# Egg-shaped wheeled service robot: product brief

## Who needs it and why
Museums, libraries and care homes want a friendly indoor robot. It patrols after closing and talks with visitors by day. We plan a pilot series of 40 a year.

## Goals
- Sees ahead, hears, speaks, and shows its state by a light visible from all sides.
- Notices people, furniture and glass ahead and beside it, and behind it when backing.
- Never drives over a stair edge.
- Caretakers can change the battery without removing the body.

## Targets
- At most 420 mm wide and long, 530 mm tall, and 10 kg.
- 0.5 m/s; turns on the spot.
- Ramps of 1:12 and door sills of 5 mm.
- Four hours at 25 W average.
- Survives 200 N from someone leaning down on its top.
- An emergency stop button to IEC 60947-5-5, reachable without kneeling. It takes a 100 N press without tipping the robot, and stops it within 150 mm.

## Must fit
- 14.4 V nominal battery, to suit the sites' pack testers.
- 24 V, 2 A supply with a 5.5 x 2.5 mm plug.
- Floor dock with two sprung contacts, 32 mm apart across the robot, working 25 to 30 mm above the floor.

## Surroundings
- Dry indoor floors with dust and hair; an occasional drip from above.

## Cost and making
- Build cost: aim for 7,000 dollars a robot.
- Tooling for the whole series: at most 5,000 dollars.
- The maker is a small mechanical workshop. One fitter builds each robot with hand tools.

## Design

# From brief to robot

Coordinates: x runs aft from the body's middle, y across, z up from the floor.

## 1. What the floor and people ask
I plan for 9 kg, or 88 N.
- **Ramp:** 88 N / 12 = 7.3 N, so 7.3 x 0.05 / 2 = 0.18 N m at each 100 mm wheel.
- **Sill:** with about 33 N on a wheel, climbing 5 mm takes 33 x 0.05 x 0.436 = 0.72 N m.
- **Lean:** 200 N in line with the axle and 130 mm to one side, plus 33 N of weight, puts about 225 N on one wheel. With rubber gripping at 0.7, that wheel can also see about 160 N sideways.

## 2. Three contact points
Two driven wheels and one castor steer by speed difference and turn on the spot. The wheels stand at x = -66, 286 mm apart; the castor swivels at x = 133.

A second castor in front would stop forward rocking. On a rigid chassis, though, a 5 mm sill under it could lift the driven wheels, so it would need springs. Three points always touch. The price is that a lean ahead of the axle or over a rear corner rocks the robot.

## 3. Keeping the tail down
Braking lifts the tail, so heavy things go low. The base plate is 3 mm steel at z = 77, and the battery hangs under it, from z = 35 to 73. The deck above is 3 mm aluminium: 0.54 kg, where steel would weigh about 1.6 kg.

I estimate the centre of mass 51 mm behind the axle and 148 mm high. The tail then lifts at 9.81 x 51 / 148 = 3.4 m/s². The controller's braking ramp is 2.5 m/s². Rearward torque is held to 0.53 N m a wheel, or 21 N in all, which alone gives 2.4 m/s².

## 4. Driven wheels
Each gear motor gives 95 rpm, or 0.5 m/s, with 0.5 N m rated and 1.5 N m peak. That covers the ramp continuously and the sill briefly.

A wheel directly on the gearbox would save parts. But 160 N at a 50 mm radius is 8 N m, or 377 MPa in a 6 mm shaft, and the gearbox bearings would carry it too. So an 8 mm C45 axle runs in two flanged 608 bearings in a milled 6061 bracket.
- The dished wheel wraps round the bearing nose, so the tread's middle is only 4.5 mm outside the outer bearing's middle.
- Bending is 225 x 4.5 + 160 x 50 = 9,000 N mm, or 179 MPa in the axle.
- With 13 mm between bearing centres, the outer one sees about 0.9 kN. A 608's usual static rating is about 1.37 kN.
- A 5 N m jaw coupling carries the 1.5 N m.
- Dowels and a reamed bore centre the motor; a felt washer keeps hair from the bearing.

## 5. The castor
A bought 32 mm castor, rated at least 31 kg, hangs on a cranked 4 mm steel bracket. A lean on the middle loads it with at most 95 N, with its wheel pointing forward. Far aft, it can carry the whole lean and the whole robot: 20.4 + 10 = 30.4 kg. A 20 kg castor would reach its rating when 200 N bears about 95 mm aft of the middle.

## 6. From dome to floor
The lean passes through the dome, ring carrier, four upper posts, deck, four lower posts and base plate. The light ring stands 1 mm above the body shells, so they share the load only if the carrier and deck flex that far. The posts are 12 mm steel, 120 mm long. Off centre, the lean would bring a 2 mm deck close to yield; at 3 mm, the bending stress is (2 / 3)² = 44% of that.

## 7. A smooth skin without moulds
Injection moulds for covers this large would break the tooling budget at 40 a year. Vacuum forming is cheaper per cover, but its wall thins in a deep egg, and every boss must be glued on. I choose sintered PA12, filled and painted, with seats and bosses built in. Body shells are 2.5 mm thick; the other covers are generally 3 mm.

The body splits at x = 0. The front shell slides on from the front, the rear shell from behind and the belly from below, all before the wheels go on.

## 8. Seeing glass and stairs
Glass calls for ultrasound: eight pairs at z = 180, five of them across the front 126 degrees. Four infrared rangers add cover.

Six step sensors watch the floor. The two ahead of the wheels see it 73 mm before the tyre's contact. Stopping takes 0.5² / (2 x 2.4) = 52 mm, plus 10 mm for 20 ms of delay. Backing is limited to 0.3 m/s: a 24 mm stop against at least 62 mm of warning. So is driving forward, once a lower ranger sees a drop some 300 mm ahead.

## 9. A stop press that bears between the wheels
The 40 mm button sits on the right rear shoulder at z = 325. Its axis is 66 degrees above level and meets the floor near (15, 22), between the three wheels. One contact cuts the motor supply. The other drops a relay that puts a 4.7 ohm resistor across each motor, so braking needs no battery.

## 10. Head, light and sound
The ring carrier holds 48 LEDs behind an opal acrylic ring. A 3 mm high dam at the ring's bore, under a groove in the dome, keeps drips from them. The dome carries the camera and four microphones, and locks by a bayonet and one screw. Two boxed speakers face the grille.

## 11. Power and leads
Four hours at 25 W is 100 Wh. A 14.4 V, 7.8 Ah lithium-ion pack holds 112 Wh.

Power and motion boards sit on the base plate; sensor board, amplifier and computer sit on the deck. No lead crosses a moving joint. Leads cross the metal plates through grommets and edged windows; only the stop button's lead passes outside the deck's rim. Battery, 24 V and 5 V leads have different kinds of plug. The pack's lead has a loop, so its plug can be pulled outside the door.

## Making
- **Covers, ring carrier, speaker boxes:** sintered PA12, with bosses for inserts and screws; all but the boxes are painted.
- **Base plate, deck:** laser-cut flat.
- **Shell brackets, castor bracket, battery tray:** laser-cut and bent, with an inside radius of one thickness.
- **Motor plates:** laser-cut outline, milled and reamed holes.
- **Drive brackets:** milled, both bearing seats in one set-up.
- **Axles, posts, hubs, brass charging contacts:** turned.
- **Tyres:** natural rubber moulded onto the hubs.
- **Light ring:** routed from acrylic sheet.
- **Panes, rubber sleeves, foam, felt:** laser-cut.
- **Five circuit boards:** etched and populated.
- **Bought:** motors, bearings, couplings, castor, battery, computer, sensors, camera, speakers, switches and fasteners.

## Assembly
1. Fit grommets to the base plate, which comes with its standoffs, then both drives, castor and brake resistors.
2. Add the lower boards and posts; plug in and tie the motor leads.
3. Equip the deck and screw it on. Test the open chassis.
4. Slide on the equipped front shell, then raise the belly while the back is open for plugging in.
5. Slide on the rear shell with its tail fairing, and close the seam.
6. Fit wheels and pod covers, then ring carrier and light ring.
7. Plug in the dome, twist it 18 degrees and lock it.
8. Plug in the battery outside, raise it with its tray and close the door.

For a battery change, lay the robot on its side and remove two door screws and four tray screws.

## Check against the brief
- **Size:** met; 376 x 376 x 480 mm against 420 x 420 x 530.
- **Mass:** about 9 kg estimated; to be weighed.
- **Speed, turning:** 0.5 m/s by calculation; to be tested.
- **Ramp:** climbing torque met, 0.18 against 0.5 N m. Downhill, the rearward limit leaves 21 - 7 = 14 N for braking, so a stop from full speed takes about 90 mm; to be tested. Unpowered, the robot creeps down, as there is no holding brake. A spring-applied brake on each drive must close just after a stop press or power loss, once the resistors have slowed the robot, as both together at full speed would lift the tail. It must hold over 0.2 N m a wheel, for the full 10 kg; delay, room and current are to be worked out.
- **Sill:** met forward by calculation, 0.72 against 1.5 N m. Missed backward: the castor needs about 25 N, and the limited motors give 21 N. So the controller turns it to cross every sill forwards.
- **Run time:** 112 Wh against 100 Wh; to be tested, also with an aged pack. Below 100 / 112 = 89% of its capacity the pack falls short, so a larger one or a replacement interval is to be worked out.
- **Lean:** strength to be tested. Missed near the rim: about 54 N at x = -150, or 90 N over a rear corner, rocks the robot. Skids out under the rim and the stop button must catch the robot, more than 5 mm off the floor to pass the sills and, at the front rim, more than 122 / 12 = 10 mm to enter a ramp. Their clearance on ramps and from the dock and the step sensors' view is to be worked out.
- **Stop button:** specified to IEC 60947-5-5, with its maker's certificate still to be obtained; reach met, with the cap about 360 mm up. A 100 N press along its axis cannot tip the robot, but about 60 N straight down does: missed. Seat strength and the estimated 90 mm stop are to be tested; on a ramp the stop is missed, as the robot creeps on. From full speed that stop is longer than the 73 mm stair warning; slowed to 0.3 m/s for a drop, the robot needs 54 mm on the level. Down a ramp, or where the rangers miss the drop, a press or power failure right at an edge is not covered. So the front step sensors must look further ahead than the longest such stop; their place and tilt are to be worked out.
- **Obstacles:** to be tested. Sonar axes are 55 degrees apart at the sides and 62 toward the rear, so gaps remain there. More sonars must narrow these to the front's 32 degrees. At the sides no recess fits between the seam and the next sonar, so those already there must move round too; the places are to be worked out.
- **Stairs:** met on paper on level floors under controlled braking; down a ramp, a full-speed stop is longer than the warning. So the controller slows to 0.3 m/s once a lower ranger sees a drop, some 300 mm ahead; stops then take 29 + 6 = 35 mm downhill, and 90 x 0.3 / 0.5 = 54 mm by resistor on the level. To be tested.
- **Seeing, hearing, speaking, light:** fitted; to be tested. The camera points some 40 degrees up, so it needs a lens whose field reaches down to level.
- **Supply and dock:** sizes met; a 5.5 x 2.5 mm socket, and contacts 32 mm apart, 27 mm above the floor, where 25 to 30 is asked. Charging draws 2 x 16.7 / 24 = 1.4 A before losses, against 2 A. The pack is 14.4 V nominal, as asked. Docking itself is to be tested.
- **Battery change:** met, through the belly door, but the tray's four screws need fresh thread lock each time.
- **Dust and drips:** felt, bearing seals and the ring's dam; to be tested.
- **Cost and tooling:** not costed. Sintered covers, laser-cut plates and the bought castor serve the aim. Both totals, with the tyre mould, must be worked out before release.
- **Hand tools:** missed for the clinched standoffs and nuts, which need a press; the plates must be delivered with them fitted.

## It can still tip, creep, strike and fall
The model that follows has no holding brakes, no skids, no further sonars and no longer view for the front step sensors. All four hold up its release.

design.py (build123d, millimetres) builds the pieces and their assembly, and ends with product, the parts list, where each made piece names the folder of its shop programs. Its other words: bodies: what moves as one, the first standing still; joins: how the copies of a body hold; joints: a tree, each at 0 in the pose drawn; rolls: how it runs on the floor; cables: drawn only; order: each copy with the way it comes from, and how far; show: about six seconds of the product at work; along: threaded on before the wire is fixed; yearly: how many are made in a year; spec: the ratings, loads, sizes and flows of such a product; drives: what moves each axis; tolerances: datums, sizes and fits that matter, by piece. Part 1 of 3:

FILE: design.py
"""Egg-shaped wheeled service robot: two driven wheels in pods, one tail castor, a belt of sonars and a camera dome over a light ring.

The robot faces -x; its left side is -y. Azimuths count from the front toward the left side.
"""
import functools
import math

from build123d import *


# ---- Skin
WALL, SKIN = 3, 2.5  # covers and seats; the two body shells, whose curve stiffens them
GAP = 0.3  # each side of a seam
BACKING, PLAY = 2.2, 0.2  # wall behind a dish or pane, and the play of what lies in an opening
EGG = ((0, 21), (58, 24), (113, 46), (150, 91), (173, 141), (185, 191), (188, 240), (183, 288), (167, 336), (142, 381), (108, 425), (60, 463), (0, 480))  # radius, height
DOME = (*EGG[:7], (184, 288), (169, 336), (144, 381), (110, 425), (62, 463), EGG[-1])
POD = ((18, 66), (6, 100), (-27, 122), (-62, 133), (-98, 133), (-128, 112), (-141, 70), (-136, 32), (-106, 15), (-62, 12), (-19, 15), (10, 32))  # side outline: x, z
POD_CROWN = (-60, 54)  # where the pod stands out furthest
POD_Y, POD_OUT, POD_IN, POD_FULL = 142, 42, 88, 2.3  # widest section, depth outward and inward, fullness
POD_SPLIT = 127  # between the pod's root and its cover
SOLE_Y, SOLE_Z = 162, 31  # the root reaches so far out under the cover, ahead of the tyre and behind it
POD_SCREWS = {"front": (-128, 56, POD_SPLIT), "top": (-66, 122, 156), "rear": (6, 60, 134)}  # x, z, and the y of the boss that each goes into
TAIL = ((176, 66), (168, 90), (145, 102), (115, 96), (100, 68), (109, 40), (137, 31), (166, 40))
TAIL_CROWN, TAIL_HALF, TAIL_FULL = (141, 66), 56, 2.2
TAIL_SCREW_Y, TAIL_SCREW_Z, TAIL_SEAT_X = 33, 69, 137
BELLY_Z, NOTCH_X, NOTCH_Z, ARCH_X, ARCH_Z = 46, -98, 85, -25, 104  # the belly's rim, and the front shell's steps over drives and wheels
SEAM_SCREW_X, SEAM_SCREW_Z, SEAM_TAB_Y = 10, (149, 309), 165
LAP, LAP_Z, STRIP_W = 4, (113, 345), 8  # the lip under the rear shell, and the thick wall that it starts from
ROOT_LEAD = 4  # degrees by which the pods' roots open aft, to lead the rear shell in
DOOR_X, DOOR, DOOR_SEAT, DOOR_SCREW_PITCH = 16, (100, 158, 20), 33, 88  # battery door in the belly
TAIL_LEAD_Z, TAIL_LEAD_D = 86, 12  # hole for the leads from the tail
WELL_D, BOSS_D, PEG_D = 6.5, 10, 9
M3_CLEAR, M3_WIDE, M4_CLEAR, TAP_PILOT, SMALL_PILOT, NUT_H = 3.4, 3.9, 4.5, 2.3, 1.7, 3.2
INSERT_M3_D, INSERT_M3_L, INSERT_M4_D, INSERT_M4_L = 4, 5, 5, 8

# ---- Light ring and dome; heights count from the ring's underside, along its axis
RING_CENTRE, RING_TILT = (-15.5, 0, 358), 10.5
RING_R, RING_BORE_R, RING_H, RING_LAND, RING_SLOPE, RING_BLEND = 160, 141, 12, 1, 30, 4
RING_GAP = 1  # above the body shells
RING_SCREW_R, RING_THREAD = 146, 8
DAM_W, DAM_H = 2, 3  # round the ring's bore, which keeps drips from the LEDs
DOME_SEAT, DOME_RING_T = 14.5, 4.5
CARRIER_R, CARRIER_HOLE_R, LED_WALL_R, DRIVER_HOLE = 150, 72, 137, 11
HOOK_R, HOOK_ARC, HOOK_TWIST, HOOK_PLAY, LIP_T, LOCK_R = 130, 12, 18, 0.6, 4.5, 118  # bayonet and lock screw
HOOK_AT = (45, 135, 215, 325)  # uneven, so that the dome goes on one way only
LEDS, LED_ARC = 48, 350
LENS_Z, LENS_D = 415, 14
CAMERA_DEPTH, CAMERA_PITCH = 24, 28
CROWN_Z, CROWN_RINGS, CROWN_PITCH, CROWN_HOLE = 478, 4, 9.5, 2.5
CROWN_DEPTH = 3.5  # the holes are blind, but for the microphones' four ducts
MIC_DEPTH, MIC_D, MIC_SCREW_R, MIC_HOLE, MIC_PORT = 17, 94, 24, 2.7, 0.5
MIC_SEAL, MIC_SQUEEZE, MEMBRANE_T = (3, 10, 3), 0.8, 0.2
ANTENNA_TURN, ANTENNA_R = -70, 126

# ---- Sensors and sound
SONAR_AZ = (0, 32, -32, 63, -63, 118, -118, 180)
SONAR_Z, SONAR_R = 180, 175.5  # the floors of the recesses
SONAR_PITCH, SONAR_D, SONAR_RECESS, RECESS_SLOPE, RECESS_BLEND = 24, 16, (60, 29), 30, 3
GUARD_T, GUARD_SPOKE, GUARD_HUB = 1.6, 1.8, (5.2, 9)
SONAR_DEPTH, SONAR_SCREW_PITCH, SLEEVE, SLEEVE_GRIP = 14, 52, (44, 20, 5), 0.5
UPPER_WINDOW, LOWER_WINDOW = (63, 243), (33, 123)  # azimuth, height
WINDOW, WINDOW_CORNER = (35, 17, 2), 1.5
RANGER_DEPTH, RANGER_PITCH = 16, 37
GRILLE_Z, GRILLE_ROWS, GRILLE_COLUMNS, GRILLE_PITCH, GRILLE_HOLE = 238, 6, 25, 6.2, 2.2
SPEAKER_R, SPEAKER_COLUMN, SPEAKER_PITCH, SPEAKER_CUT = 177, 7, 33, 37  # each speaker faces the skin behind that column of the grille
SPEAKER_COLLAR, SPEAKER_MOUTH, SPEAKER_SEAL, SPEAKER_SQUEEZE = 54, 42, 2, 0.7  # the shell's collar round a speaker, and the foam between it and the box
BOX, BOX_DEPTH, BOX_EARS = 50, 46, 62
STEP_AT = (  # step sensors: x, y, z on the skin; degrees looking aft and outward; the turn of the socket
    (-127, 148, 23, -27, 8, -90),  # ahead of each tyre
    (-3, 148, 21, 27, 8, -90),  # behind it
    (168, 17, 44, 42, 8, 90))  # behind the castor
STEP_PITCH, STEP_DEPTH, STEP_HEAD, STEP_SOCKET = 20, 9.5, (10.2, 5.8, 7), (6, 6, 5.3)
STEP_LEAD, STEP_LEAD_H, STEP_FORK = 2.4, 3.6, 24  # a sensor's lead, and how far away the fork stands that keeps it from the tyre
PANEL_Z, PANEL_DEPTH, PANEL, PANEL_T, PANEL_PITCH = 131, 5.5, (57, 31), 2, 26  # main switch and charging socket at the back
STOP_AT, STOP_RAKE = (-125, 325), 66  # azimuth and height of the stop button on the right shoulder; its axis is so steep that a press bears between the three wheels
STOP_NICHE, STOP_SEAT = 46, 4  # its flat seat lies half in a niche and half on a boss
STOP_D, STOP_HOLE, STOP_NECK, STOP_COLLAR, STOP_COLLAR_H, STOP_HEAD, STOP_HEAD_H = 22, 22.3, 13, 29.5, 11, 40, 19  # a 22 mm mushroom button, IEC 60947-5-5
STOP_RISE, STOP_TRAVEL, STOP_PANEL, STOP_NUT, STOP_NUT_H, STOP_DEEP, STOP_BLOCK, STOP_SCREW = 39, 5, 2, 29, 6, 47, (10, 38), 5.5
CONTACT_X, CONTACT_Y, CONTACT_Z, CONTACT_SEAT = 81, 16, 29.5, 6  # charging contacts
CONTACT_D, CONTACT_HEAD, CONTACT_L, TERMINAL_T = 14, 2.5, 13.5, 0.8

# ---- Drive but for the tyre's foot; stations count outward along the axle from the bracket's inner face
AXLE_X, WHEEL_D, TYRE_W, TRACK = -66, 100, 25, 286
DRIVE_Y = 87
BRACKET_W, BRACKET_LOW, BRACKET_FORK, BRACKET_SLOT, BRACKET_L = 54, 17, 37, 36.5, 42
NOSE_D, NOSE_END = 30, 53.5
BRACKET_SCREW_X, BRACKET_TOP_SCREWS, BRACKET_DOWEL, BRACKET_END_SCREWS, BRACKET_THREAD = 22.75, (8, 28), 18, (-9, 8), 9
DOWEL_D, DOWEL_L, DOWEL_IN, DOWEL_SLOT, SLIP = 3, 8, 5, 5, 0.03  # SLIP: a reamed hole's play on a dowel or on the motor's boss
BEARING_BORE, BEARING_D, BEARING_W, BEARING_FLANGE, BEARING_GRIP, JOURNAL_PLAY = 8, 22, 7, 1.5, 0.015, 0.01  # F608-2RS, seat M7, journal g6
MOTOR_PLATE_T, MOTOR_OFFSET, MOTOR_CIRCLE, MOTOR_BOSS = 5, 7, 31, 12  # face of a 37 mm gear motor
GEARBOX_L, CAN_L, ENCODER_L, MOTOR_SHAFT_L = 24, 40, 4.5, 21
MOTOR_SOCKET, MOTOR_SOCKET_R, MOTOR_PLUG, MOTOR_PLUG_OUT = (6, 17.4, 7), 16, (4.2, 15.8, 5.5), 2.3  # JST XH, six ways, side entry
COUPLING_L, COUPLING_HUB, COUPLING_SCREW, SPIDER_PLAY = 25, 8.5, 4.5, 0.3  # each shaft ends in its hub, short of the spider
AXLE_FLAT, AXLE_FLAT_L, CLIP_D, CLIP_W, END_PLAY = 3.3, 7, 7, 0.95, 0.15  # groove for DIN 6799
COLLAR_D, COLLAR_L, SEAT_D, SEAT_PLAY, AXLE_THREAD = 12, 2, 10, 0.02, 10
KEY_W, KEY_L, KEY_DEPTH, KEYWAY_DEPTH, KEY_GRIP = 3, 10, 1.8, 1.4, 0.02  # DIN 6885, keyseat P9
RIM_D, DISH_D, HUB_BOSS_D, HUB_BOSS_H, HUB_HOLES, HUB_HOLE_D, HUB_HOLE_R = 84, 76, 28, 2.5, 6, 14, 26
WHEEL_ROOM = 3.5
FELT = (14, 28, 2.5)  # squeezed to the collar's length
CASTOR_X, CASTOR_H, CASTOR_D, CASTOR_W, CASTOR_TRAIL = 133, 46, 32, 14, 12
CASTOR_PITCH, CASTOR_PLATE_T, CASTOR_ROOM, CASTOR_NOTCH = (23, 30), 1.5, 26, 62

# ---- Chassis
BASE_Z, BASE_T, BASE_R, BASE_HALF = 77, 3, 132, 122
POST_D, POST_L, POST_THREAD = 12, 120, 10
LOWER_POSTS, UPPER_POSTS = ((-108, 45), (58, 98)), ((-60, 75), (45, 72))
DECK_T, DECK_R = 3, 150
BELLY_POSTS, BELLY_POST_D, M4_WELL = ((-94, 27), (28, 96), (84, 52)), 14, 9
BASE_WINDOW, WINDOW_R, TRIM_T, TRIM_LIP = (-111, 16, 36), 6, 1, 2  # x, length, width; its corners, and the trim on its edge
SMALL_HOLES_AT, SMALL_HOLE, LARGE_HOLE_AT, LARGE_HOLE = ((-88, 64), (-24, 105)), 12, (63, 64), 18  # for cables
DECK_WINDOWS = ((-111, 18, 60), (-5, 26, 84))
SADDLE_AT, REAR_SADDLE, SADDLE_H = ((-84, 62, 67), (34, 108, 45)), (75, 9, 0), 24  # x, y, turn of the cable saddles under the deck
TIE_Z, LOW_TIE_Z, TIE_ROOM = 290, 135, 5  # the dome's leads are tied to an upper post, the motors' and the pack's to lower ones
ARM_T, ARM_W, ARM_START, ARM_WEB_X, ARM_END, ARM_SCREW_X, ARM_SCREW_Y = 4, 44, 62, 101, 151, (70, 84), 14  # castor bracket
BATTERY_X, BATTERY, TRAY_T, TRAY_PLAY, PAD_T, PAD_SQUEEZE = 15, (70, 120, 38), 1.5, 0.5, 6, 2
PACK_SOCKET, PACK_SOCKET_AT, PACK_PLUG, PACK_PLUG_OUT = (8, 16, 12), (34, 25), (5.2, 14, 6), 14  # XT30 (2+2): power and thermistor in one plug, along the pack's aft face
PLUG_GRIP = 0.03
BRAKE_AT, BRAKE_BODY, BRAKE_PITCH, BRAKE_W, BRAKE_L, BRAKE_FOOT = (6, 89), (27.3, 14, 14.8), (18.3, 19.8), 28, 51, 2  # brake resistors in the 25 W housing, HS25
TRAY_W, TRAY_FLANGE, TRAY_LIP, TRAY_LIP_W, TRAY_SCREW = 60, 15, 14, 100, (20, 71)
ANGLE_AZ, ANGLE_R, ANGLE_T, ANGLE_W, ANGLE_FOOT, ANGLE_H = (45, -45, 80, -80, 140, -140), 172, 2.5, 20, 68, 26  # shell brackets
ANGLE_SCREW_H, ANGLE_SCREW_R, ANGLE_SLOT = 17, 114, 7.5
STANDOFF_D, STANDOFF_L, CLINCH_D = 4.2, 12, 5.4

# ---- Boards: centre, size, and where each plug stands on its board
BOARD_T, BOARD_CORNER, BOARD_INSET, BOARD_HOLE = 1.6, 3, 4.5, 3.2
BATTERY_VOLTS = 14.4
POWER_AT, POWER_SIZE = (57, 0), (108, 90)
POWER_PLUGS = {"battery": (10.5, 37), "thermistor": (34, 38), "switch": (23, 12), "jack": (25.5, -39), "contacts": (12, -39), "motion": (-28, 37), "computer": (-47, 16), "hub": (-47, -12), "amplifier": (-47, -27)}
MOTION_AT, MOTION_SIZE = (-60, 0), (70, 100)
MOTION_PLUGS = {"left": (-29, -26), "right": (-29, 26), "supply": (14, 42), "stop": (-8, 42.5), "computer": (29, 2), "hub": (29, -16), "left brake": (-28, -13), "right brake": (-28, 38)}
HUB_AT, HUB_SIZE = (-60, 0), (70, 90)
HUB_PLUGS = {"front": (-29, 12), "step": (-29, -22), "rear": (29, 16), "tail": (29, 1.5), "supply": (29, -28), "motion": (29, -12), "ring": (0, 39)}
AMPLIFIER_AT, AMPLIFIER_SIZE = (-10, 80), (56, 44)
AMPLIFIER_PLUGS = {"supply": (8, -16), "sound": (22, 0), "left": (-22, -6), "right": (-22, 6)}
MIC_PLUG = (8, 0)
COMPUTER_AT, COMPUTER_PITCH = (48, 0), (58, 49)

# ---- Sizes that follow from the above
AXLE_Z = WHEEL_D / 2
BASE_TOP = BASE_Z + BASE_T
DECK_Z = BASE_TOP + POST_L
DECK_TOP = DECK_Z + DECK_T
POST_TOP = DECK_TOP + POST_L
BRACKET_TOP = BASE_Z - AXLE_Z
COUPLING_AT = MOTOR_SHAFT_L - MOTOR_PLATE_T + SPIDER_PLAY - COUPLING_HUB
AXLE_START = COUPLING_AT + COUPLING_L - COUPLING_HUB + SPIDER_PLAY
INNER_BEARING = BRACKET_SLOT - BEARING_FLANGE
CLIP_GROOVE = INNER_BEARING - CLIP_W - END_PLAY
OUTER_BEARING = NOSE_END + BEARING_FLANGE
HUB_FACE = OUTER_BEARING + COLLAR_L
RIM_START = TRACK / 2 - TYRE_W / 2 - DRIVE_Y
RIM_END = RIM_START + TYRE_W
HUB_END = RIM_END + HUB_BOSS_H
AXLE_END = HUB_END - 0.5
KEY_AT = (HUB_FACE + AXLE_END) / 2
BATTERY_Z = BASE_Z - PAD_T + PAD_SQUEEZE - BATTERY[2]
MIC_R = CROWN_RINGS * CROWN_PITCH
EGG_R = max(r for r, _ in EGG)
SPEAKER_AZ = math.degrees(SPEAKER_COLUMN * GRILLE_PITCH / EGG_R)
ENCODER_Y = DRIVE_Y - MOTOR_PLATE_T - GEARBOX_L - CAN_L - ENCODER_L
RING_TOP_R = RING_R - (RING_H - RING_LAND) * math.tan(math.radians(RING_SLOPE))
RING = Location(RING_CENTRE, (0, -RING_TILT, 0))
ON_RING = RING.inverse()
UP, DOWN, FORE, AFT, LEFT, RIGHT = (0, 0, 1), (0, 0, -1), (-1, 0, 0), (1, 0, 0), (0, -1, 0), (0, 1, 0)
SIDES = (-1, 1)  # left, right
ABOVE, BELOW = (Align.CENTER, Align.CENTER, Align.MIN), (Align.CENTER, Align.CENTER, Align.MAX)
CUT = Mode.SUBTRACT
FAR = 600


# ---- Frames
def facing(point, way):
    """A place whose z points along way, with its x level."""
    level = Vector(UP).cross(Vector(way))
    return Plane(origin=point, z_dir=way, x_dir=level if level.length > 1e-6 else (1, 0, 0)).location


def heading(azimuth):
    return Vector(-math.cos(math.radians(azimuth)), -math.sin(math.radians(azimuth)), 0)


def both_sides(points):
    return [(x, side * y, *rest) for x, y, *rest in points for side in SIDES]


def pair(pitch):
    return [(side * pitch / 2, 0) for side in SIDES]


def corners(length, width):
    return [(i * length / 2, j * width / 2) for i in SIDES for j in SIDES]


def circle_of(radius, count, start=0):
    return [(radius * math.cos(a), radius * math.sin(a)) for a in (math.radians(start + 360 * k / count) for k in range(count))]


def spread(frames, points, z=0, flip=False):
    """Places at the given points of each frame, at its height z; flip turns them to face the other way."""
    return [frame * Location((x, y, z), (180 * flip, 0, 0)) for frame in frames for x, y in points]


def lifted(places, z, flip=False):
    return spread(places, [(0, 0)], z, flip)


def board_holes(size):
    return corners(size[0] - 2 * BOARD_INSET, size[1] - 2 * BOARD_INSET)


@functools.cache
def meridian(points):
    return Edge.make_spline([Vector(p) for p in points], tangents=[Vector(1, 0), Vector(-1, 0)], scale=False)


def on_skin(azimuth, z, points=EGG):
    """The place on the skin at that azimuth and height, looking outward."""
    curve, low, high = meridian(points), 0, 1
    for _ in range(24):
        middle = (low + high) / 2
        low, high = (middle, high) if (curve @ middle).Y < z else (low, middle)
    spot, run = curve @ low, curve % low
    return facing(heading(azimuth) * spot.X + Vector(0, 0, spot.Y), heading(azimuth) * run.Y - Vector(0, 0, run.X))


SONARS = [facing(heading(az) * SONAR_R + Vector(0, 0, SONAR_Z), heading(az)) for az in SONAR_AZ]
FRONT_SONARS, REAR_SONARS = SONARS[:5], SONARS[5:]
WINDOWS = [facing(on_skin(-side * UPPER_WINDOW[0], UPPER_WINDOW[1]).position, heading(-side * UPPER_WINDOW[0])) for side in SIDES] + [on_skin(-side * LOWER_WINDOW[0], LOWER_WINDOW[1]) for side in SIDES]
SPEAKERS = [facing(heading(-side * SPEAKER_AZ) * SPEAKER_R + Vector(0, 0, GRILLE_Z), heading(-side * SPEAKER_AZ)) for side in SIDES]
ANGLES = [Location(heading(az) * ANGLE_R + Vector(0, 0, DECK_TOP), (0, 0, az)) for az in ANGLE_AZ]
DRIVES = [facing((AXLE_X, side * DRIVE_Y, AXLE_Z), (0, side, 0)) for side in SIDES]
STEPS = [Location((x, side * y, z), (0, -aft, 0)) * Location((0, 0, 0), (side * out, 0, side * turn)) * Pos(0, 0, STEP_DEPTH) for x, y, z, aft, out, turn in STEP_AT for side in SIDES]
POD_STEPS, TAIL_STEPS = STEPS[:4], STEPS[4:]
SWITCH_PANEL = on_skin(180, PANEL_Z) * Pos(0, 0, -PANEL_DEPTH)
MAIN_SWITCH, SOCKET = spread([SWITCH_PANEL], pair(PANEL_PITCH))
STOP_BUTTON = facing(on_skin(*STOP_AT).position, heading(STOP_AT[0])) * Rot(-STOP_RAKE, 0, 0)
LENS, CROWN = on_skin(0, LENS_Z, DOME), on_skin(0, CROWN_Z, DOME)
DUCTS = spread([CROWN], circle_of(MIC_R, 4, 45))
ANTENNA = RING * Rot(0, 0, ANTENNA_TURN) * Pos(ANTENNA_R, 0, DOME_SEAT + DOME_RING_T)
ANGLE_BOSSES = [angle * facing((0, 0, ANGLE_SCREW_H), AFT) for angle in ANGLES]
BOX_BOSSES = spread(SPEAKERS, [(0, side * BOX_EARS / 2) for side in SIDES], flip=True)
SEAM_BOSSES = [facing((SEAM_SCREW_X, side * SEAM_TAB_Y, z), (0, side, 0)) for side in SIDES for z in SEAM_SCREW_Z]
POD_BOSSES = {name: [facing((x, side * y, z), (0, side, 0)) for side in SIDES] for name, (x, z, y) in POD_SCREWS.items()}
TAIL_BOSSES = [facing((TAIL_SEAT_X, side * TAIL_SCREW_Y, TAIL_SCREW_Z), FORE) for side in SIDES]
CONTACTS = [Pos(CONTACT_X, side * CONTACT_Y, CONTACT_Z) for side in SIDES]
LOCK = Pos(LOCK_R, 0, DOME_SEAT)
HOOKS = [Rot(0, 0, turn) for turn in HOOK_AT]
DOOR_BOSSES = spread([Pos(DOOR_X, 0, DOOR_SEAT)], pair(DOOR_SCREW_PITCH), flip=True)
KEY = Plane(origin=(0, KEY_DEPTH - SEAT_D / 2, KEY_AT), x_dir=UP, z_dir=(0, -1, 0)).location
MOTOR_SCREWS = [(x, y + MOTOR_OFFSET) for x, y in corners(MOTOR_CIRCLE * math.cos(math.radians(30)), MOTOR_CIRCLE / 2)]
MOTOR_SOCKETS = [facing((AXLE_X - MOTOR_SOCKET_R, side * (ENCODER_Y - MOTOR_SOCKET[0] / 2), AXLE_Z + MOTOR_OFFSET), FORE) for side in SIDES]
PACK_MOUTH = facing(((BATTERY[0] + PACK_SOCKET[0]) / 2, *PACK_SOCKET_AT), LEFT)
BRAKES = [Pos(x, y, BASE_TOP) for x, y in both_sides([BRAKE_AT])]
BRAKE_HOLES = [(side * BRAKE_PITCH[0] / 2, side * BRAKE_PITCH[1] / 2) for side in SIDES]
BRAKE_THREADS = [(at[0] + x, at[1] + y) for at in both_sides([BRAKE_AT]) for x, y in BRAKE_HOLES]
MOTOR_PLATE_SCREWS = [(side * BRACKET_SCREW_X, y) for side in SIDES for y in BRACKET_END_SCREWS]
MOTOR_DOWELS = [(side * BRACKET_SCREW_X, sum(BRACKET_END_SCREWS) / 2) for side in SIDES]
DRIVE_SCREWS = both_sides([(AXLE_X + side * BRACKET_SCREW_X, DRIVE_Y + at) for side in SIDES for at in BRACKET_TOP_SCREWS])
ROUND_DOWELS, SLOT_DOWELS = (both_sides([(AXLE_X + side * BRACKET_SCREW_X, DRIVE_Y + BRACKET_DOWEL)]) for side in SIDES)
TRAY_SCREWS = corners(2 * TRAY_SCREW[0], 2 * TRAY_SCREW[1])
ARM_SCREWS = both_sides([(x, ARM_SCREW_Y) for x in ARM_SCREW_X])
CASTOR_SCREWS = [(CASTOR_X + x, y) for x, y in corners(*CASTOR_PITCH)]
TRAY_THREADS = [(BATTERY_X + x, y) for x, y in TRAY_SCREWS]
BASE_THREADS = [*both_sides(BELLY_POSTS), *TRAY_THREADS, *BRAKE_THREADS]  # M3
BASE_STANDOFFS = [(at[0] + x, at[1] + y) for at, size in ((POWER_AT, POWER_SIZE), (MOTION_AT, MOTION_SIZE)) for x, y in board_holes(size)]
DECK_STANDOFFS = [(at[0] + x, at[1] + y) for at, size in ((HUB_AT, HUB_SIZE), (AMPLIFIER_AT, AMPLIFIER_SIZE)) for x, y in board_holes(size)]
COMPUTER_STANDOFFS = [(COMPUTER_AT[0] + x, COMPUTER_AT[1] + y) for x, y in corners(*COMPUTER_PITCH)]
DECK_NUTS = [tuple(heading(az) * ANGLE_SCREW_R)[:2] for az in ANGLE_AZ]


# ---- Bodies that the covers are cut from
@functools.cache
def egg(inset=0, points=EGG):
    """The egg, inset below its skin."""
    curve, steps = meridian(points), 18
    spots = [(curve @ (k / steps)) + (curve % (k / steps)).rotate(Axis.Z, 90) * inset for k in range(steps + 1)]
    spots[0], spots[-1] = Vector(0, points[0][1] + inset), Vector(0, points[-1][1] - inset)
    with BuildPart() as body:
        with BuildSketch(Plane.XZ):
            with BuildLine():
                add(Edge.make_spline(spots, [Vector(curve.length, 0), Vector(-curve.length, 0)], parameters=[k / steps for k in range(steps + 1)], scale=False))
                Line(spots[-1], spots[0])
            make_face()
        revolve(axis=Axis.Z)
    return body.part.rotate(Axis.Z, 25)


def pebble(outline, crown, y, outer, inner, full, inset):
    """A rounded body lofted along y: its side outline shrinks toward the crown, over outer to -y and over inner to +y."""
    ring = [Vector(x, 0, z) for x, z in outline]
    ring = [p + (ring[(k + 1) % len(ring)] - ring[k - 1]).normalized().rotate(Axis.Y, -90) * inset for k, p in enumerate(ring)]
    middle, steps, sections = Vector(crown[0], 0, crown[1]), 16, []
    for k in range(1, steps):
        c, s = math.sin(math.pi * k / steps), math.cos(math.pi * k / steps)
        swell = (c**full + abs(s) ** full) ** (-1 / full)
        depth = Vector(0, y + s * swell * ((inner if s > 0 else outer) - inset), 0)
        sections.append(Wire([Edge.make_spline([middle + (p - middle) * c * swell + depth for p in ring], periodic=True, parameters=list(range(len(ring) + 1)))]))
    return Solid.make_loft([Vertex(crown[0], y + inner - inset, crown[1]), *sections, Vertex(crown[0], y - outer + inset, crown[1])])


@functools.cache
def pod(side, inset=0):
    left = pebble(POD, POD_CROWN, -POD_Y, POD_OUT, POD_IN, POD_FULL, inset)
    return left if side < 0 else left.mirror(Plane.XZ)


@functools.cache
def tail(inset=0):
    return pebble(TAIL, TAIL_CROWN, 0, TAIL_HALF, TAIL_HALF, TAIL_FULL, inset)


def side_block(outline):
    """An outline in x and z, right across the robot."""
    with BuildPart() as block:
        with BuildSketch(Plane.XZ):
            with BuildLine():
                Polyline(*outline, close=True)
            make_face()
        extrude(amount=FAR, both=True)
    return block.part


# ---- Features that many pieces share; each works on the part that is being built
def rods(places, d, start, end, mode=Mode.ADD):
    """A cylinder at each place, from start to end along its z."""
    with Locations(*[place * Pos(0, 0, min(start, end)) for place in places]):
        Cylinder(d / 2, abs(end - start), align=ABOVE, mode=mode)


def prisms(places, outline, start, end, mode=Mode.ADD, taper=0):
    """The outline at each place, extruded from start to end along its z."""
    solids = [Solid.extrude_taper(face, Vector(0, 0, end - start), taper) if taper else Solid.extrude(face, Vector(0, 0, end - start)) for face in outline.faces()]
    add([solid.moved(place * Pos(0, 0, start)) for place in places for solid in solids], mode=mode)


def stadium(length, width):
    with BuildSketch() as outline:
        SlotOverall(length, width)
    return outline.sketch


def oblong(length, width, corner):
    with BuildSketch() as outline:
        RectangleRounded(length, width, corner)
    return outline.sketch


def sector(inner, outer, arc):
    with BuildSketch() as outline:
        with BuildLine():
            arcs = [CenterArc((0, 0), r, -arc / 2, arc) for r in (inner, outer)]
            Line(arcs[0] @ 0, arcs[1] @ 0)
            Line(arcs[0] @ 1, arcs[1] @ 1)
        make_face()
    return outline.sketch


def speaker_frame(outside):
    with BuildSketch() as outline:
        RectangleRounded(outside, outside, 6)
        RectangleRounded(SPEAKER_MOUTH, SPEAKER_MOUTH, 3, mode=CUT)
    return outline.sketch


def guard_openings():
    with BuildSketch() as outline:
        Circle(SONAR_D / 2)
        Circle(GUARD_HUB[1] / 2, mode=CUT)
        with PolarLocations(0, 2, 0, 180):
            Rectangle(2 * SONAR_D, GUARD_SPOKE, mode=CUT)
        Circle(GUARD_HUB[0] / 2)
    return outline.sketch


def dished_egg(places):
    """The egg with a dish for each pair of transducers, blended into the skin."""
    with BuildPart() as dish:
        extrude(stadium(*SONAR_RECESS), 15, taper=-RECESS_SLOPE)
        fillet(dish.edges().group_by(Axis.Z)[0], RECESS_BLEND)
    with BuildPart() as body:
        add(egg())
        add([dish.part.moved(place) for place in places], mode=CUT)
        fillet([edge for rim in body.faces().sort_by(SortBy.AREA)[-1].inner_wires() for edge in rim.edges()], RECESS_BLEND)
    return body.part


def sonar_seats(places):
    """Takes from a shell's room what carries its sonars: the dish's back, a collar for the sleeve, and two bosses."""
    prisms(places, stadium(*(size + 2 * BACKING for size in SONAR_RECESS)), -GUARD_T, 15, CUT, -RECESS_SLOPE)
    prisms(places, stadium(SLEEVE[0] + 2 * BACKING, SLEEVE[1] + 2 * BACKING), -GUARD_T - SLEEVE[2], 0, CUT)
    rods(spread(places, pair(SONAR_SCREW_PITCH)), 7, -SONAR_DEPTH, 0, CUT)


def sonar_openings(places):
    prisms(places, stadium(SLEEVE[0] + 2 * PLAY, SLEEVE[1] + 2 * PLAY), -GUARD_T - SLEEVE[2] - 1, -GUARD_T, CUT)
    prisms(spread(places, pair(SONAR_PITCH)), guard_openings(), -WALL, 1, CUT)
    rods(spread(places, pair(SONAR_SCREW_PITCH)), TAP_PILOT, -SONAR_DEPTH - 1, -SONAR_DEPTH + 9.5, CUT)


def step_seats(places, more=0, mode=CUT):
    """Takes from a cover's room the blocks that its step sensors are screwed to."""
    prisms(places, oblong(STEP_PITCH + 7 + 2 * more, 12 + 2 * more, 4), -2 * STEP_DEPTH, more, mode)


def step_openings(places):
    """The head lies just under the skin, in a mouth that flares at 45 degrees, so that it lights no wall."""
    opening = oblong(STEP_HEAD[0] + 1, STEP_HEAD[1] + 1, 1)
    prisms(places, opening, -STEP_HEAD[2], 1, CUT)
    prisms(lifted(places, 1 - STEP_HEAD[2], True), opening, 0, 8, CUT, -45)
    rods(spread(places, pair(STEP_PITCH)), SMALL_PILOT, -5.5, 1, CUT)


def insert_holes(places, d=INSERT_M3_D, length=INSERT_M3_L):
    rods(places, d, -length - 1.5, 0, CUT)


def screw_wells(places, depth, clear=M3_CLEAR, well=WELL_D):
    """A screw's hole through a seat one wall thick, and the well above it."""
    rods(places, clear, -1, WALL, CUT)
    rods(places, well, WALL, depth, CUT)


def keep(*outline):
    """Keeps what lies inside this outline, seen from the side."""
    add(side_block(outline), mode=Mode.INTERSECT)


def under_ring(x):
    """The height of the body shells' upper edge."""
    tilt = math.radians(RING_TILT)
    return x, RING_CENTRE[2] + (x - RING_CENTRE[0]) * math.tan(tilt) - RING_GAP / math.cos(tilt)


def grille_places():
    places = []
    for row in range(GRILLE_ROWS):
        z = GRILLE_Z + (row - (GRILLE_ROWS - 1) / 2) * GRILLE_PITCH
        columns = GRILLE_COLUMNS - 2 * (row in (0, GRILLE_ROWS - 1))
        for column in range(columns):
            way = heading(math.degrees((column - (columns - 1) / 2) * GRILLE_PITCH / EGG_R))
            places.append(facing(way * EGG_R + Vector(0, 0, z), way))
    return places


def crown_places():
    """The crown's blind holes, ring by ring, each on the skin."""
    spots = [(0, 0), *[p for ring in range(1, CROWN_RINGS + 1) for p in circle_of(ring * CROWN_PITCH, 6 * ring)]]
    places = [place for place in spread([CROWN], spots) if all((place.position - duct.position).length > CROWN_HOLE for duct in DUCTS)]
    skin = [max((point for point, _ in egg(0, DOME).find_intersection_points(Axis(place))), key=lambda point: point.Z) for place in places]
    return [Location(point, CROWN.orientation) for point in skin]


# ---- Shells and dome: sintered nylon with their own bosses and seats, filled and painted
def make_front_shell():
    (low, high), pegs = LAP_Z, POD_BOSSES["top"]
    ears = spread(WINDOWS, pair(RANGER_PITCH))
    with BuildPart() as strip:  # the thick wall along the seam
        add(side_block([(-STRIP_W, low), (STRIP_W, low), (STRIP_W, high), (-STRIP_W, high)]))
        add(egg(2 * WALL), mode=CUT)
    with BuildPart() as room:
        add(egg(SKIN))
        add(strip.part, mode=CUT)
        sonar_seats(FRONT_SONARS)
        prisms(WINDOWS, oblong(RANGER_PITCH + 9, WINDOW[1] + 10, 4), -WALL - BACKING - 0.6, 0, CUT)
        rods(ears, 7, -RANGER_DEPTH, 0, CUT)
        rods(ANGLE_BOSSES[:4], 14, -20, 0, CUT)
        rods(BOX_BOSSES, BOSS_D, -25, 0, CUT)
        prisms(SPEAKERS, speaker_frame(SPEAKER_COLLAR), SPEAKER_SEAL - SPEAKER_SQUEEZE, 15, CUT)
    with BuildPart() as lip:  # lies under the rear shell
        add(egg(SKIN + GAP))
        keep((-LAP, low), (LAP, low), (LAP, high), (-LAP, high))
        add(egg(2 * WALL - 0.5), mode=CUT)
    with BuildPart() as shell:
        add(dished_egg(FRONT_SONARS))
        keep((-FAR, BELLY_Z + GAP), (NOTCH_X - GAP, BELLY_Z + GAP), (NOTCH_X - GAP, ARCH_Z), (ARCH_X, ARCH_Z), (ARCH_X, NOTCH_Z + GAP), (-GAP, NOTCH_Z + GAP), under_ring(-GAP), under_ring(-FAR))
        add(room.part, mode=CUT)
        add(lip.part)
        with Locations(*[Pos(1 - STRIP_W, side * SEAM_TAB_Y, z) * Rot(side * 90, 0, 0) for side in SIDES for z in SEAM_SCREW_Z]):
            Box(STRIP_W + SEAM_SCREW_X + 5, 12, 8, align=(Align.MIN, Align.CENTER, Align.MIN))  # tabs for the rear shell's screws
            Box(STRIP_W - 2, 12, 7, align=(Align.MIN, Align.CENTER, Align.MAX))
        rods(pegs, PEG_D, -14, 0)
        sonar_openings(FRONT_SONARS)
        prisms(WINDOWS, oblong(WINDOW[0] + 2 * PLAY, WINDOW[1] + 2 * PLAY, WINDOW_CORNER + PLAY), -WALL, 2, CUT)
        prisms(WINDOWS, oblong(WINDOW[0] - 6, WINDOW[1] - 5, 1), -WALL - 4, 0, CUT)
        rods(ears, TAP_PILOT, -RANGER_DEPTH - 1, -RANGER_DEPTH + 9.5, CUT)
        rods(grille_places(), GRILLE_HOLE, -2 * WALL, 1, CUT)
        insert_holes(SEAM_BOSSES + BOX_BOSSES + pegs)
        insert_holes(ANGLE_BOSSES[:4], INSERT_M4_D, INSERT_M4_L)
    return shell.part


def make_rear_shell():
    pegs = POD_BOSSES["rear"]
    with BuildPart() as room:
        add(egg(SKIN))
        sonar_seats(REAR_SONARS)
        rods(ANGLE_BOSSES[4:], 14, -20, 0, CUT)
        rods(SEAM_BOSSES, BOSS_D + 1, 0, 20, CUT)
        prisms([SWITCH_PANEL], stadium(*(size + 2 * BACKING for size in PANEL)), -PANEL_T, 10, CUT)
        rods([STOP_BUTTON], STOP_NICHE + 2 * WALL, -STOP_SEAT, STOP_RISE, CUT)
    with BuildPart() as boss:  # under the stop button
        Cylinder(STOP_NICHE / 2 + SKIN, STOP_DEEP, align=BELOW)
        fillet(boss.edges().group_by(Axis.Z)[-1], SKIN - 0.5)
    with BuildPart() as shell:
        add(dished_egg(REAR_SONARS))
        keep((GAP, BELLY_Z + GAP), (FAR, BELLY_Z + GAP), under_ring(FAR), under_ring(GAP))
        add(boss.part.moved(STOP_BUTTON))
        add(room.part, mode=CUT)
        rods(pegs, PEG_D, -16, 0)
        rods(TAIL_BOSSES, BOSS_D + 1, 0, 16)
        with Locations((CASTOR_X, 0, 0)):
            Box(100, 2 * CASTOR_ROOM, CASTOR_NOTCH, align=ABOVE, mode=CUT)  # passes over the castor bracket
        sonar_openings(REAR_SONARS)
        prisms([SWITCH_PANEL], stadium(*PANEL), 0, 10, CUT)
        rods([STOP_BUTTON], STOP_NICHE, 0, STOP_RISE, CUT)
        rods([STOP_BUTTON], STOP_NICHE, -STOP_DEEP, -STOP_SEAT, CUT)
        for place, d in ((MAIN_SWITCH, 20), (SOCKET, 12.3), (STOP_BUTTON, STOP_HOLE), (on_skin(180, TAIL_LEAD_Z), TAIL_LEAD_D)):
            rods([place], d, -5, 1, CUT)
        screw_wells(SEAM_BOSSES + TAIL_BOSSES, 25)
        insert_holes(pegs)
        insert_holes(ANGLE_BOSSES[4:], INSERT_M4_D, INSERT_M4_L)
    return shell.part


def make_dome():
    """It is built on the ring's axis. Its foot has the bayonet's hooks; each microphone has a duct of its own."""
    lens, crown, ducts = ON_RING * LENS, ON_RING * CROWN, [ON_RING * duct for duct in DUCTS]
    camera_bosses, board_bosses = spread([lens], corners(CAMERA_PITCH, CAMERA_PITCH)), spread([crown], circle_of(MIC_SCREW_R, 3, 90))
    with BuildPart() as pad:  # the thick wall under the crown's holes
        rods([crown], 2 * MIC_R + 2 * WALL + CROWN_HOLE, -2 * MIC_DEPTH, 0)
        add(ON_RING * egg(CROWN_DEPTH + 1.5, DOME), mode=CUT)
    with BuildPart() as room:
        add(ON_RING * egg(WALL, DOME))
        split(bisect_by=Plane.XY.offset(DOME_SEAT + DOME_RING_T), keep=Keep.TOP)
        rods([Pos()], 2 * LOCK_R, 0, DOME_SEAT + DOME_RING_T)
        add(pad.part, mode=CUT)
        rods([LOCK], BOSS_D + 4, 0, 60, CUT)
        rods([lens], LENS_D + 2 * WALL, -10, 0, CUT)
        rods(camera_bosses, 5.5, -CAMERA_DEPTH, 0, CUT)
        rods(board_bosses, 6, -MIC_DEPTH, 0, CUT)
        rods(ducts, MIC_SEAL[1] + 1, MEMBRANE_T + MIC_SEAL[2] - MIC_SQUEEZE - MIC_DEPTH, 0, CUT)
    with BuildPart() as dome:
        add(ON_RING * egg(0, DOME))
        split(bisect_by=Plane.XY.offset(DOME_SEAT), keep=Keep.TOP)
        add(room.part, mode=CUT)
        prisms(HOOKS, sector(HOOK_R - 4, HOOK_R - HOOK_PLAY, HOOK_ARC), DOME_SEAT - 8.5, DOME_SEAT + 1)
        prisms(HOOKS, sector(HOOK_R - 1, LED_WALL_R - WALL - HOOK_PLAY, HOOK_ARC), DOME_SEAT - 8.5, DOME_SEAT - LIP_T - HOOK_PLAY)
        with BuildSketch(Plane.XY.offset(DOME_SEAT)):  # groove over the light ring's dam
            Circle(RING_BORE_R + DAM_W + 1)
            Circle(RING_BORE_R - 1, mode=CUT)
        extrude(amount=RING_H + DAM_H + 1 - DOME_SEAT, mode=CUT)
        screw_wells([LOCK], 60)
        rods([lens], LENS_D + 2 * PLAY, -WINDOW[2] - GAP, 2, CUT)
        rods([lens], LENS_D - 3, -2 * WALL, 0, CUT)
        rods([lens], LENS_D + 1, -11, -WALL - 2, CUT)
        rods(camera_bosses, SMALL_PILOT, -CAMERA_DEPTH - 1, -CAMERA_DEPTH + 7, CUT)
        rods(board_bosses, SMALL_PILOT, -MIC_DEPTH - 1, -MIC_DEPTH + 6, CUT)
        rods([ON_RING * place for place in crown_places()], CROWN_HOLE, -CROWN_DEPTH, 2, CUT)
        rods(ducts, CROWN_HOLE, -MIC_DEPTH, 0, CUT)
    return dome.part


# ---- Belly, pods and tail: sintered nylon, painted
def underside(inset=0):
    return [egg(inset), *[pod(side, inset) for side in SIDES]]


def make_belly():
    """The dish under the body, with the roots of both pods. Their soles carry the step sensors, so no lead goes to a pod's cover."""
    posts = [Location((x, y, BASE_Z), (180, 0, 0)) for x, y in both_sides(BELLY_POSTS)]
    low, high, front = BELLY_Z - GAP, NOTCH_Z - GAP, NOTCH_X + GAP
    lugs = spread([Pos(DOOR_X, 0, DOOR_SEAT)], pair(DOOR[0]))
    lug = stadium(DOOR[0] - DOOR_SCREW_PITCH + BOSS_D, BOSS_D)
    forks = spread(POD_STEPS, [(STEP_FORK, 0)], STEP_LEAD_H)
    with BuildPart() as shells:  # what the front shell takes up, and the rear shell on its way in
        add(egg(-2 * GAP))
        keep((-FAR, low), (front, low), (front, high), (-GAP, high), (-GAP, low), (FAR, low), (FAR, FAR), (-FAR, FAR))
    rim = section(egg(-3 * GAP), Plane.YZ).moved(Pos(-GAP, 0, 0))
    with BuildPart() as way:
        extrude(rim, 30, dir=Vector(AFT).rotate(Axis.Z, ROOT_LEAD))
        with Locations((0, 0, low)):
            Box(FAR, FAR, FAR, align=(Align.CENTER, Align.MIN, Align.MIN), mode=Mode.INTERSECT)
    with BuildPart() as doorway:
        prisms([Pos(DOOR_X, 0, 0)], oblong(*DOOR), 0, BASE_Z)
        prisms(lugs, lug, 0, 8, CUT)
    with BuildPart() as share:  # what the pods' covers leave to it
        Box(FAR, 2 * (SOLE_Y - GAP), SOLE_Z - GAP, align=ABOVE)
        step_seats(POD_STEPS, GAP, Mode.ADD)
        rods(DRIVES, WHEEL_D + 2 * WHEEL_ROOM, 0, SOLE_Y, CUT)
        Box(FAR, 2 * (POD_SPLIT - GAP), FAR / 2, align=ABOVE)
    with BuildPart() as room:
        add(underside(WALL))
        rods(posts, BELLY_POST_D, 0, BASE_Z, CUT)
        rods(POD_BOSSES["front"], BOSS_D, -60, 1, CUT)
        with Locations(*[boss * Pos(side * 8, 0, 1) for boss, side in zip(POD_BOSSES["front"], SIDES)]):
            Box(16, WALL, 60, align=BELOW, mode=CUT)
        step_seats(POD_STEPS)
        prisms(forks, oblong(WALL, 8, 1), -2 * STEP_DEPTH, 2 * STEP_LEAD, CUT)
        prisms(lugs, lug, -DOOR_SEAT, 8, CUT)
        rods(CONTACTS, CONTACT_D + 6, -10, CONTACT_SEAT, CUT)
    with BuildPart() as belly:
        add(underside())
        add(share.part, mode=Mode.INTERSECT)
        for body in (shells.part, way.part, way.part.mirror(Plane.XZ), room.part, doorway.part):
            add(body, mode=CUT)
        rods(posts, BELLY_POST_D, 0, BASE_Z - BELLY_Z + 1)
        rods(CONTACTS, CONTACT_D + 2, 0, CONTACT_SEAT - 1)
        with Locations((CASTOR_X, 0, CASTOR_H - 2)):
            Box(100, 2 * CASTOR_ROOM, 10, align=ABOVE, mode=CUT)  # passes under the castor bracket
        with Locations(*POD_BOSSES["rear"]):
            Box(40, PEG_D + 1, 16, align=BELOW, mode=CUT)  # the rear shell's pegs slide out here
        screw_wells(posts, BASE_Z, M3_WIDE, WELL_D + 1)
        insert_holes(POD_BOSSES["front"] + DOOR_BOSSES)
        step_openings(POD_STEPS)
        with Locations(*forks):  # the lead is pressed in through a narrower slit
            Cylinder((STEP_LEAD + PLAY) / 2, 2 * WALL, rotation=(0, 90, 0), mode=CUT)
            Box(2 * WALL, 0.75 * STEP_LEAD, 3 * STEP_LEAD, align=ABOVE, mode=CUT)
        rods(CONTACTS, CONTACT_D + 0.6, -10, 0, CUT)
        rods(CONTACTS, M4_CLEAR, 0, CONTACT_SEAT, CUT)
    return belly.part


def make_battery_door():
    with BuildPart() as room:
        add(underside(WALL))
        rods(DOOR_BOSSES, BOSS_D, 0, DOOR_SEAT, CUT)
    with BuildPart() as door:
        add(underside())
        prisms([Pos(DOOR_X, 0, 0)], oblong(DOOR[0] - 2 * GAP, DOOR[1] - 2 * GAP, DOOR[2] - GAP), 0, BASE_Z, Mode.INTERSECT)
        add(room.part, mode=CUT)
        screw_wells(DOOR_BOSSES, DOOR_SEAT)
    return door.part


@functools.cache
def make_left_pod_cover():
    bosses = [places[0] for places in POD_BOSSES.values()]
    with BuildPart() as room:
        add(pod(-1, WALL))
        rods(bosses, BOSS_D + 0.5, 0, 60, CUT)
    with BuildPart() as cover:
        add(pod(-1))
        split(bisect_by=Plane.XZ.offset(POD_SPLIT), keep=Keep.TOP)
        add(room.part, mode=CUT)
        add(egg(-2 * GAP), mode=CUT)
        Box(FAR, 2 * SOLE_Y, SOLE_Z, align=ABOVE, mode=CUT)  # passes over the tyre and the root's soles
        step_seats(POD_STEPS[::2], 2 * GAP)
        screw_wells(bosses, 60)
    return cover.part


def make_right_pod_cover():
    with BuildPart() as cover:
        add(make_left_pod_cover().mirror(Plane.XZ))
    return cover.part


def make_tail():
    with BuildPart() as room:
        add(tail(WALL))
        rods(TAIL_BOSSES, BOSS_D, -40, 0, CUT)
        step_seats(TAIL_STEPS)
    with BuildPart() as fairing:
        add(tail())
        add(room.part, mode=CUT)
        add(egg(-2 * GAP), mode=CUT)
        prisms([Pos(CASTOR_X - 25, 0, 0)], stadium(50 + 2 * CASTOR_ROOM, 2 * CASTOR_ROOM), 0, CASTOR_H + 6, CUT)
        insert_holes(TAIL_BOSSES)
        step_openings(TAIL_STEPS)
    return fairing.part

# ---- Ring carrier, speaker box and light ring
def make_ring_carrier():
    """Stands on the upper posts; carries the light ring, the LED strip and the dome's bayonet."""
    feet = [ON_RING * Pos(x, y, POST_TOP) for x, y in both_sides(UPPER_POSTS)]
    gate = sector(HOOK_R - 1, LED_WALL_R, HOOK_ARC + 3)
    with BuildPart() as carrier:
        rods(feet, BELLY_POST_D + 2, 0, 70)
        split(bisect_by=Plane.XY.offset(-1), keep=Keep.BOTTOM)
        with BuildSketch():
            Circle(CARRIER_R)
            Circle(CARRIER_HOLE_R, mode=CUT)
            with Locations(*circle_of(104, 4)[1:]):
                Circle(19, mode=CUT)  # finger holes
            with Locations(*circle_of(RING_SCREW_R, 4, 45)):
                Circle(M3_WIDE / 2, mode=CUT)
        extrude(amount=-WALL)
        rods([ON_RING * Pos(x, y, POST_TOP) for x, y in DECK_NUTS], DRIVER_HOLE, 0, 70, CUT)  # a long driver reaches the shell brackets' screws
        with BuildSketch():
            Circle(LED_WALL_R)
            Circle(LED_WALL_R - WALL, mode=CUT)
        extrude(amount=DOME_SEAT)
        with BuildSketch(Plane.XY.offset(DOME_SEAT)):  # the bayonet's lip, with a gate for each hook
            Circle(LED_WALL_R - 1)
            Circle(HOOK_R, mode=CUT)
            with Locations(*[hook * Rot(0, 0, HOOK_TWIST) for hook in HOOKS]):
                add(gate, mode=CUT)
        extrude(amount=-LIP_T)
        prisms([HOOKS[1] * Rot(0, 0, -HOOK_ARC / 2 - 1.7)], sector(HOOK_R, LED_WALL_R - 1, 3), 0, DOME_SEAT)  # ends the twist at the lock screw
        rods([LOCK], BOSS_D, -DOME_SEAT, 0)
        insert_holes([LOCK])
        screw_wells(feet, 70, M4_CLEAR, M4_WELL)
        with Locations((LED_WALL_R, 0, 3)):
            Box(10, 32, 7, align=ABOVE, mode=CUT)  # the strip's lead comes in here
    return carrier.part


def make_speaker_box():
    with BuildPart() as box:
        with BuildSketch():
            RectangleRounded(BOX, BOX, 6)
        extrude(amount=-BOX_DEPTH)
        with BuildSketch(Plane.XY.offset(-WALL)):
            RectangleRounded(BOX - 5, BOX - 5, 3.5)
            with Locations(*corners(SPEAKER_PITCH + 5, SPEAKER_PITCH + 5)):
                RectangleRounded(12, 12, 3.5, mode=CUT)  # posts for the speaker's screws
        extrude(amount=-BOX_DEPTH + WALL + 2.5, mode=CUT)
        with BuildSketch():
            SlotCenterToCenter(BOX_EARS, 10, rotation=90)
            with Locations((0, BOX_EARS / 2), (0, -BOX_EARS / 2)):
                Circle(M3_CLEAR / 2, mode=CUT)
        extrude(amount=-WALL)
        rods([Pos()], SPEAKER_CUT, -WALL, 0, CUT)
        rods(spread([Pos()], corners(SPEAKER_PITCH, SPEAKER_PITCH)), TAP_PILOT, -9.5, 0, CUT)
        rods([Pos(0, -12, -BOX_DEPTH)], 3.5, 0, WALL, CUT)  # the lead, sealed with glue
    return box.part


def make_light_ring():
    with BuildPart() as ring:
        with BuildSketch(Plane.XZ) as profile:
            Polygon((RING_BORE_R, 0), (RING_R, 0), (RING_R, RING_LAND), (RING_TOP_R, RING_H), (RING_BORE_R + DAM_W, RING_H),
                    (RING_BORE_R + DAM_W, RING_H + DAM_H), (RING_BORE_R, RING_H + DAM_H), align=None)
            fillet(profile.vertices().sort_by_distance((RING_TOP_R, RING_H, 0))[0], RING_BLEND)
        revolve(axis=Axis.Z)
        rods(spread([Pos()], circle_of(RING_SCREW_R, 4, 45)), 3, 0, RING_THREAD, CUT)
        rods(spread([Pos()], circle_of(RING_SCREW_R, 4, 45)), 2.5, 0, RING_THREAD + 1.5, CUT)
    return ring.part


# ---- Panes, seals and pads, cut from sheet
def make_infrared_window():
    with BuildPart() as pane:
        extrude(oblong(*WINDOW[:2], WINDOW_CORNER), WINDOW[2])
    return pane.part


def make_lens_window():
    with BuildPart() as pane:
        Cylinder(LENS_D / 2, WINDOW[2], align=ABOVE)
    return pane.part


def make_sonar_sleeve():
    with BuildPart() as sleeve:
        with BuildSketch():
            SlotOverall(*SLEEVE[:2])
            with Locations(*pair(SONAR_PITCH)):
                Circle((SONAR_D - SLEEVE_GRIP) / 2, mode=CUT)
        extrude(amount=SLEEVE[2])
    return sleeve.part


def flat_ring(bore, outside, thickness):
    with BuildPart() as ring:
        with BuildSketch():
            Circle(outside / 2)
            Circle(bore / 2, mode=CUT)
        extrude(amount=thickness)
    return ring.part


def make_felt_washer():
    return flat_ring(*FELT)


def make_microphone_gasket():
    return flat_ring(*MIC_SEAL)


def make_speaker_gasket():
    with BuildPart() as gasket:
        extrude(speaker_frame(BOX), SPEAKER_SEAL)
    return gasket.part


def make_battery_pad():
    with BuildPart() as pad:
        extrude(oblong(BATTERY[0] - 20, BATTERY[1] - 50, 5), PAD_T)
    return pad.part


# ---- Chassis
def make_base_plate():
    with BuildPart() as plate:
        with BuildSketch():
            Circle(BASE_R)
            with Locations((AXLE_X, 0)):
                RectangleRounded(BRACKET_W + 4, 2 * BASE_HALF, 5)  # ears over the drive brackets
            Rectangle(FAR, 2 * BASE_HALF, mode=Mode.INTERSECT)
            with Locations((BASE_WINDOW[0], 0)):
                RectangleRounded(*BASE_WINDOW[1:], WINDOW_R, mode=CUT)
            for points, d in ((DRIVE_SCREWS + ARM_SCREWS + both_sides(LOWER_POSTS), M4_CLEAR), (BASE_STANDOFFS, STANDOFF_D), (BASE_THREADS, 3), (ROUND_DOWELS, DOWEL_D + SLIP),
                              (both_sides(SMALL_HOLES_AT), SMALL_HOLE), (both_sides([LARGE_HOLE_AT]), LARGE_HOLE)):
                with Locations(*points):
                    Circle(d / 2, mode=CUT)
            with Locations(*SLOT_DOWELS):
                SlotOverall(DOWEL_SLOT, DOWEL_D + 0.2, mode=CUT)
        extrude(amount=BASE_T)
    return plate.part


def make_deck():
    with BuildPart() as deck:
        with BuildSketch():
            Circle(DECK_R)
            for x, length, width in DECK_WINDOWS:
                with Locations((x, 0)):
                    RectangleRounded(length, width, WINDOW_R, mode=CUT)
            for points, d in ((both_sides(LOWER_POSTS + UPPER_POSTS), M4_CLEAR), (DECK_STANDOFFS + COMPUTER_STANDOFFS, STANDOFF_D), (DECK_NUTS, CLINCH_D)):
                with Locations(*points):
                    Circle(d / 2, mode=CUT)
        extrude(amount=DECK_T)
    return deck.part


def make_post():
    with BuildPart() as post:
        Cylinder(POST_D / 2, POST_L, align=ABOVE)
        chamfer(post.edges().filter_by(GeomType.CIRCLE), 0.5)
        ends = [Rot(180, 0, 0), Pos(0, 0, POST_L)]
        rods(ends, 4, -POST_THREAD, 0, CUT)
        rods(ends, 3.3, -POST_THREAD - 3, 0, CUT)
    return post.part


def bent_strip(points, thickness, width, plane):
    """Sheet along a centre line in that plane, with an inside radius of one thickness at each bend."""
    with BuildPart() as strip:
        with BuildSketch(plane):
            with BuildLine():
                FilletPolyline(*points, radius=1.5 * thickness)
            trace(line_width=thickness)
        extrude(amount=width / 2, both=True)
    return strip.part


def make_shell_bracket():
    with BuildPart() as bracket:
        add(bent_strip([(ANGLE_FOOT, ANGLE_T / 2), (ANGLE_T / 2, ANGLE_T / 2), (ANGLE_T / 2, ANGLE_H)], ANGLE_T, ANGLE_W, Plane.XZ))
        prisms([Pos(ANGLE_R - ANGLE_SCREW_R, 0, 0), facing((0, 0, ANGLE_SCREW_H), AFT)], stadium(ANGLE_SLOT, M4_CLEAR), 0, ANGLE_T, CUT)
    return bracket.part


def make_castor_bracket():
    high, low = BASE_Z - ARM_T / 2, CASTOR_H + ARM_T / 2
    with BuildPart() as bracket:
        add(bent_strip([(ARM_START, high), (ARM_WEB_X, high), (ARM_WEB_X, low), (ARM_END, low)], ARM_T, ARM_W, Plane.XZ))
        rods(spread([Pos()], ARM_SCREWS), 4, BASE_Z - ARM_T, BASE_Z, CUT)
        rods(spread([Pos()], CASTOR_SCREWS), 4, CASTOR_H, CASTOR_H + ARM_T, CUT)
    return bracket.part


def make_battery_tray():
    """Its floor's upper face is z = 0."""
    x, y = (size / 2 + TRAY_PLAY + TRAY_T / 2 for size in BATTERY[:2])
    floor, top = -TRAY_T / 2, BASE_Z - BATTERY_Z - TRAY_T / 2
    with BuildPart() as tray:
        add(bent_strip([(-y - TRAY_FLANGE, top), (-y, top), (-y, floor), (y, floor), (y, top), (y + TRAY_FLANGE, top)], TRAY_T, TRAY_W, Plane.YZ))
        add(bent_strip([(-x, TRAY_LIP), (-x, floor), (x, floor), (x, TRAY_LIP)], TRAY_T, TRAY_LIP_W, Plane.XZ))
        rods(spread([Pos()], TRAY_SCREWS), M3_WIDE, top - TRAY_T, top + TRAY_T, CUT)
    return tray.part


# ---- Drive; z runs outward along the axle, y points up
def make_drive_bracket():
    screws = [Location((side * BRACKET_SCREW_X, BRACKET_TOP, z), (-90, 0, 0)) for side in SIDES for z in BRACKET_TOP_SCREWS] + spread([Pos()], MOTOR_PLATE_SCREWS, flip=True)
    dowels = [Location((side * BRACKET_SCREW_X, BRACKET_TOP, BRACKET_DOWEL), (-90, 0, 0)) for side in SIDES] + spread([Pos()], MOTOR_DOWELS, flip=True)
    with BuildPart() as bracket:
        with Locations((0, BRACKET_TOP, 0)):
            Box(BRACKET_W, BRACKET_TOP + BRACKET_LOW, BRACKET_L, align=(Align.CENTER, Align.MAX, Align.MIN))
        Box(BRACKET_FORK, FAR, BRACKET_SLOT, align=ABOVE, mode=CUT)  # room for the coupling
        rods([Pos()], NOSE_D, BRACKET_L, NOSE_END)
        rods([Pos()], BEARING_D - BEARING_GRIP, BRACKET_SLOT, NOSE_END, CUT)  # both bearing seats
        chamfer([edge for edge in bracket.edges().filter_by(GeomType.CIRCLE) if edge.radius < NOSE_D / 2 - 1], 0.3)
        rods(screws, 4, -BRACKET_THREAD, 0, CUT)
        rods(screws, 3.3, -BRACKET_THREAD - 2, 0, CUT)
        rods(dowels, DOWEL_D, -DOWEL_IN, 0, CUT)
        rods(dowels, DOWEL_D - 0.2, -DOWEL_IN - 1, 0, CUT)
    return bracket.part


def make_motor_plate():
    """Its reamed bore takes the motor's boss; two dowels, one in a hole and one in a slot, centre it on the axle."""
    with BuildPart() as plate:
        with BuildSketch():
            with Locations((0, (BRACKET_TOP - 1 - BRACKET_LOW) / 2)):
                RectangleRounded(BRACKET_W + 3, BRACKET_TOP - 1 + BRACKET_LOW, 3)
            for points, d in (([(0, 0)], MOTOR_BOSS + SLIP), (MOTOR_DOWELS[:1], DOWEL_D + SLIP), (MOTOR_SCREWS, M3_CLEAR), (MOTOR_PLATE_SCREWS, M4_CLEAR)):
                with Locations(*points):
                    Circle(d / 2, mode=CUT)
            with Locations(MOTOR_DOWELS[1]):
                SlotOverall(DOWEL_SLOT, DOWEL_D + SLIP, mode=CUT)
        extrude(amount=MOTOR_PLATE_T)
    return plate.part
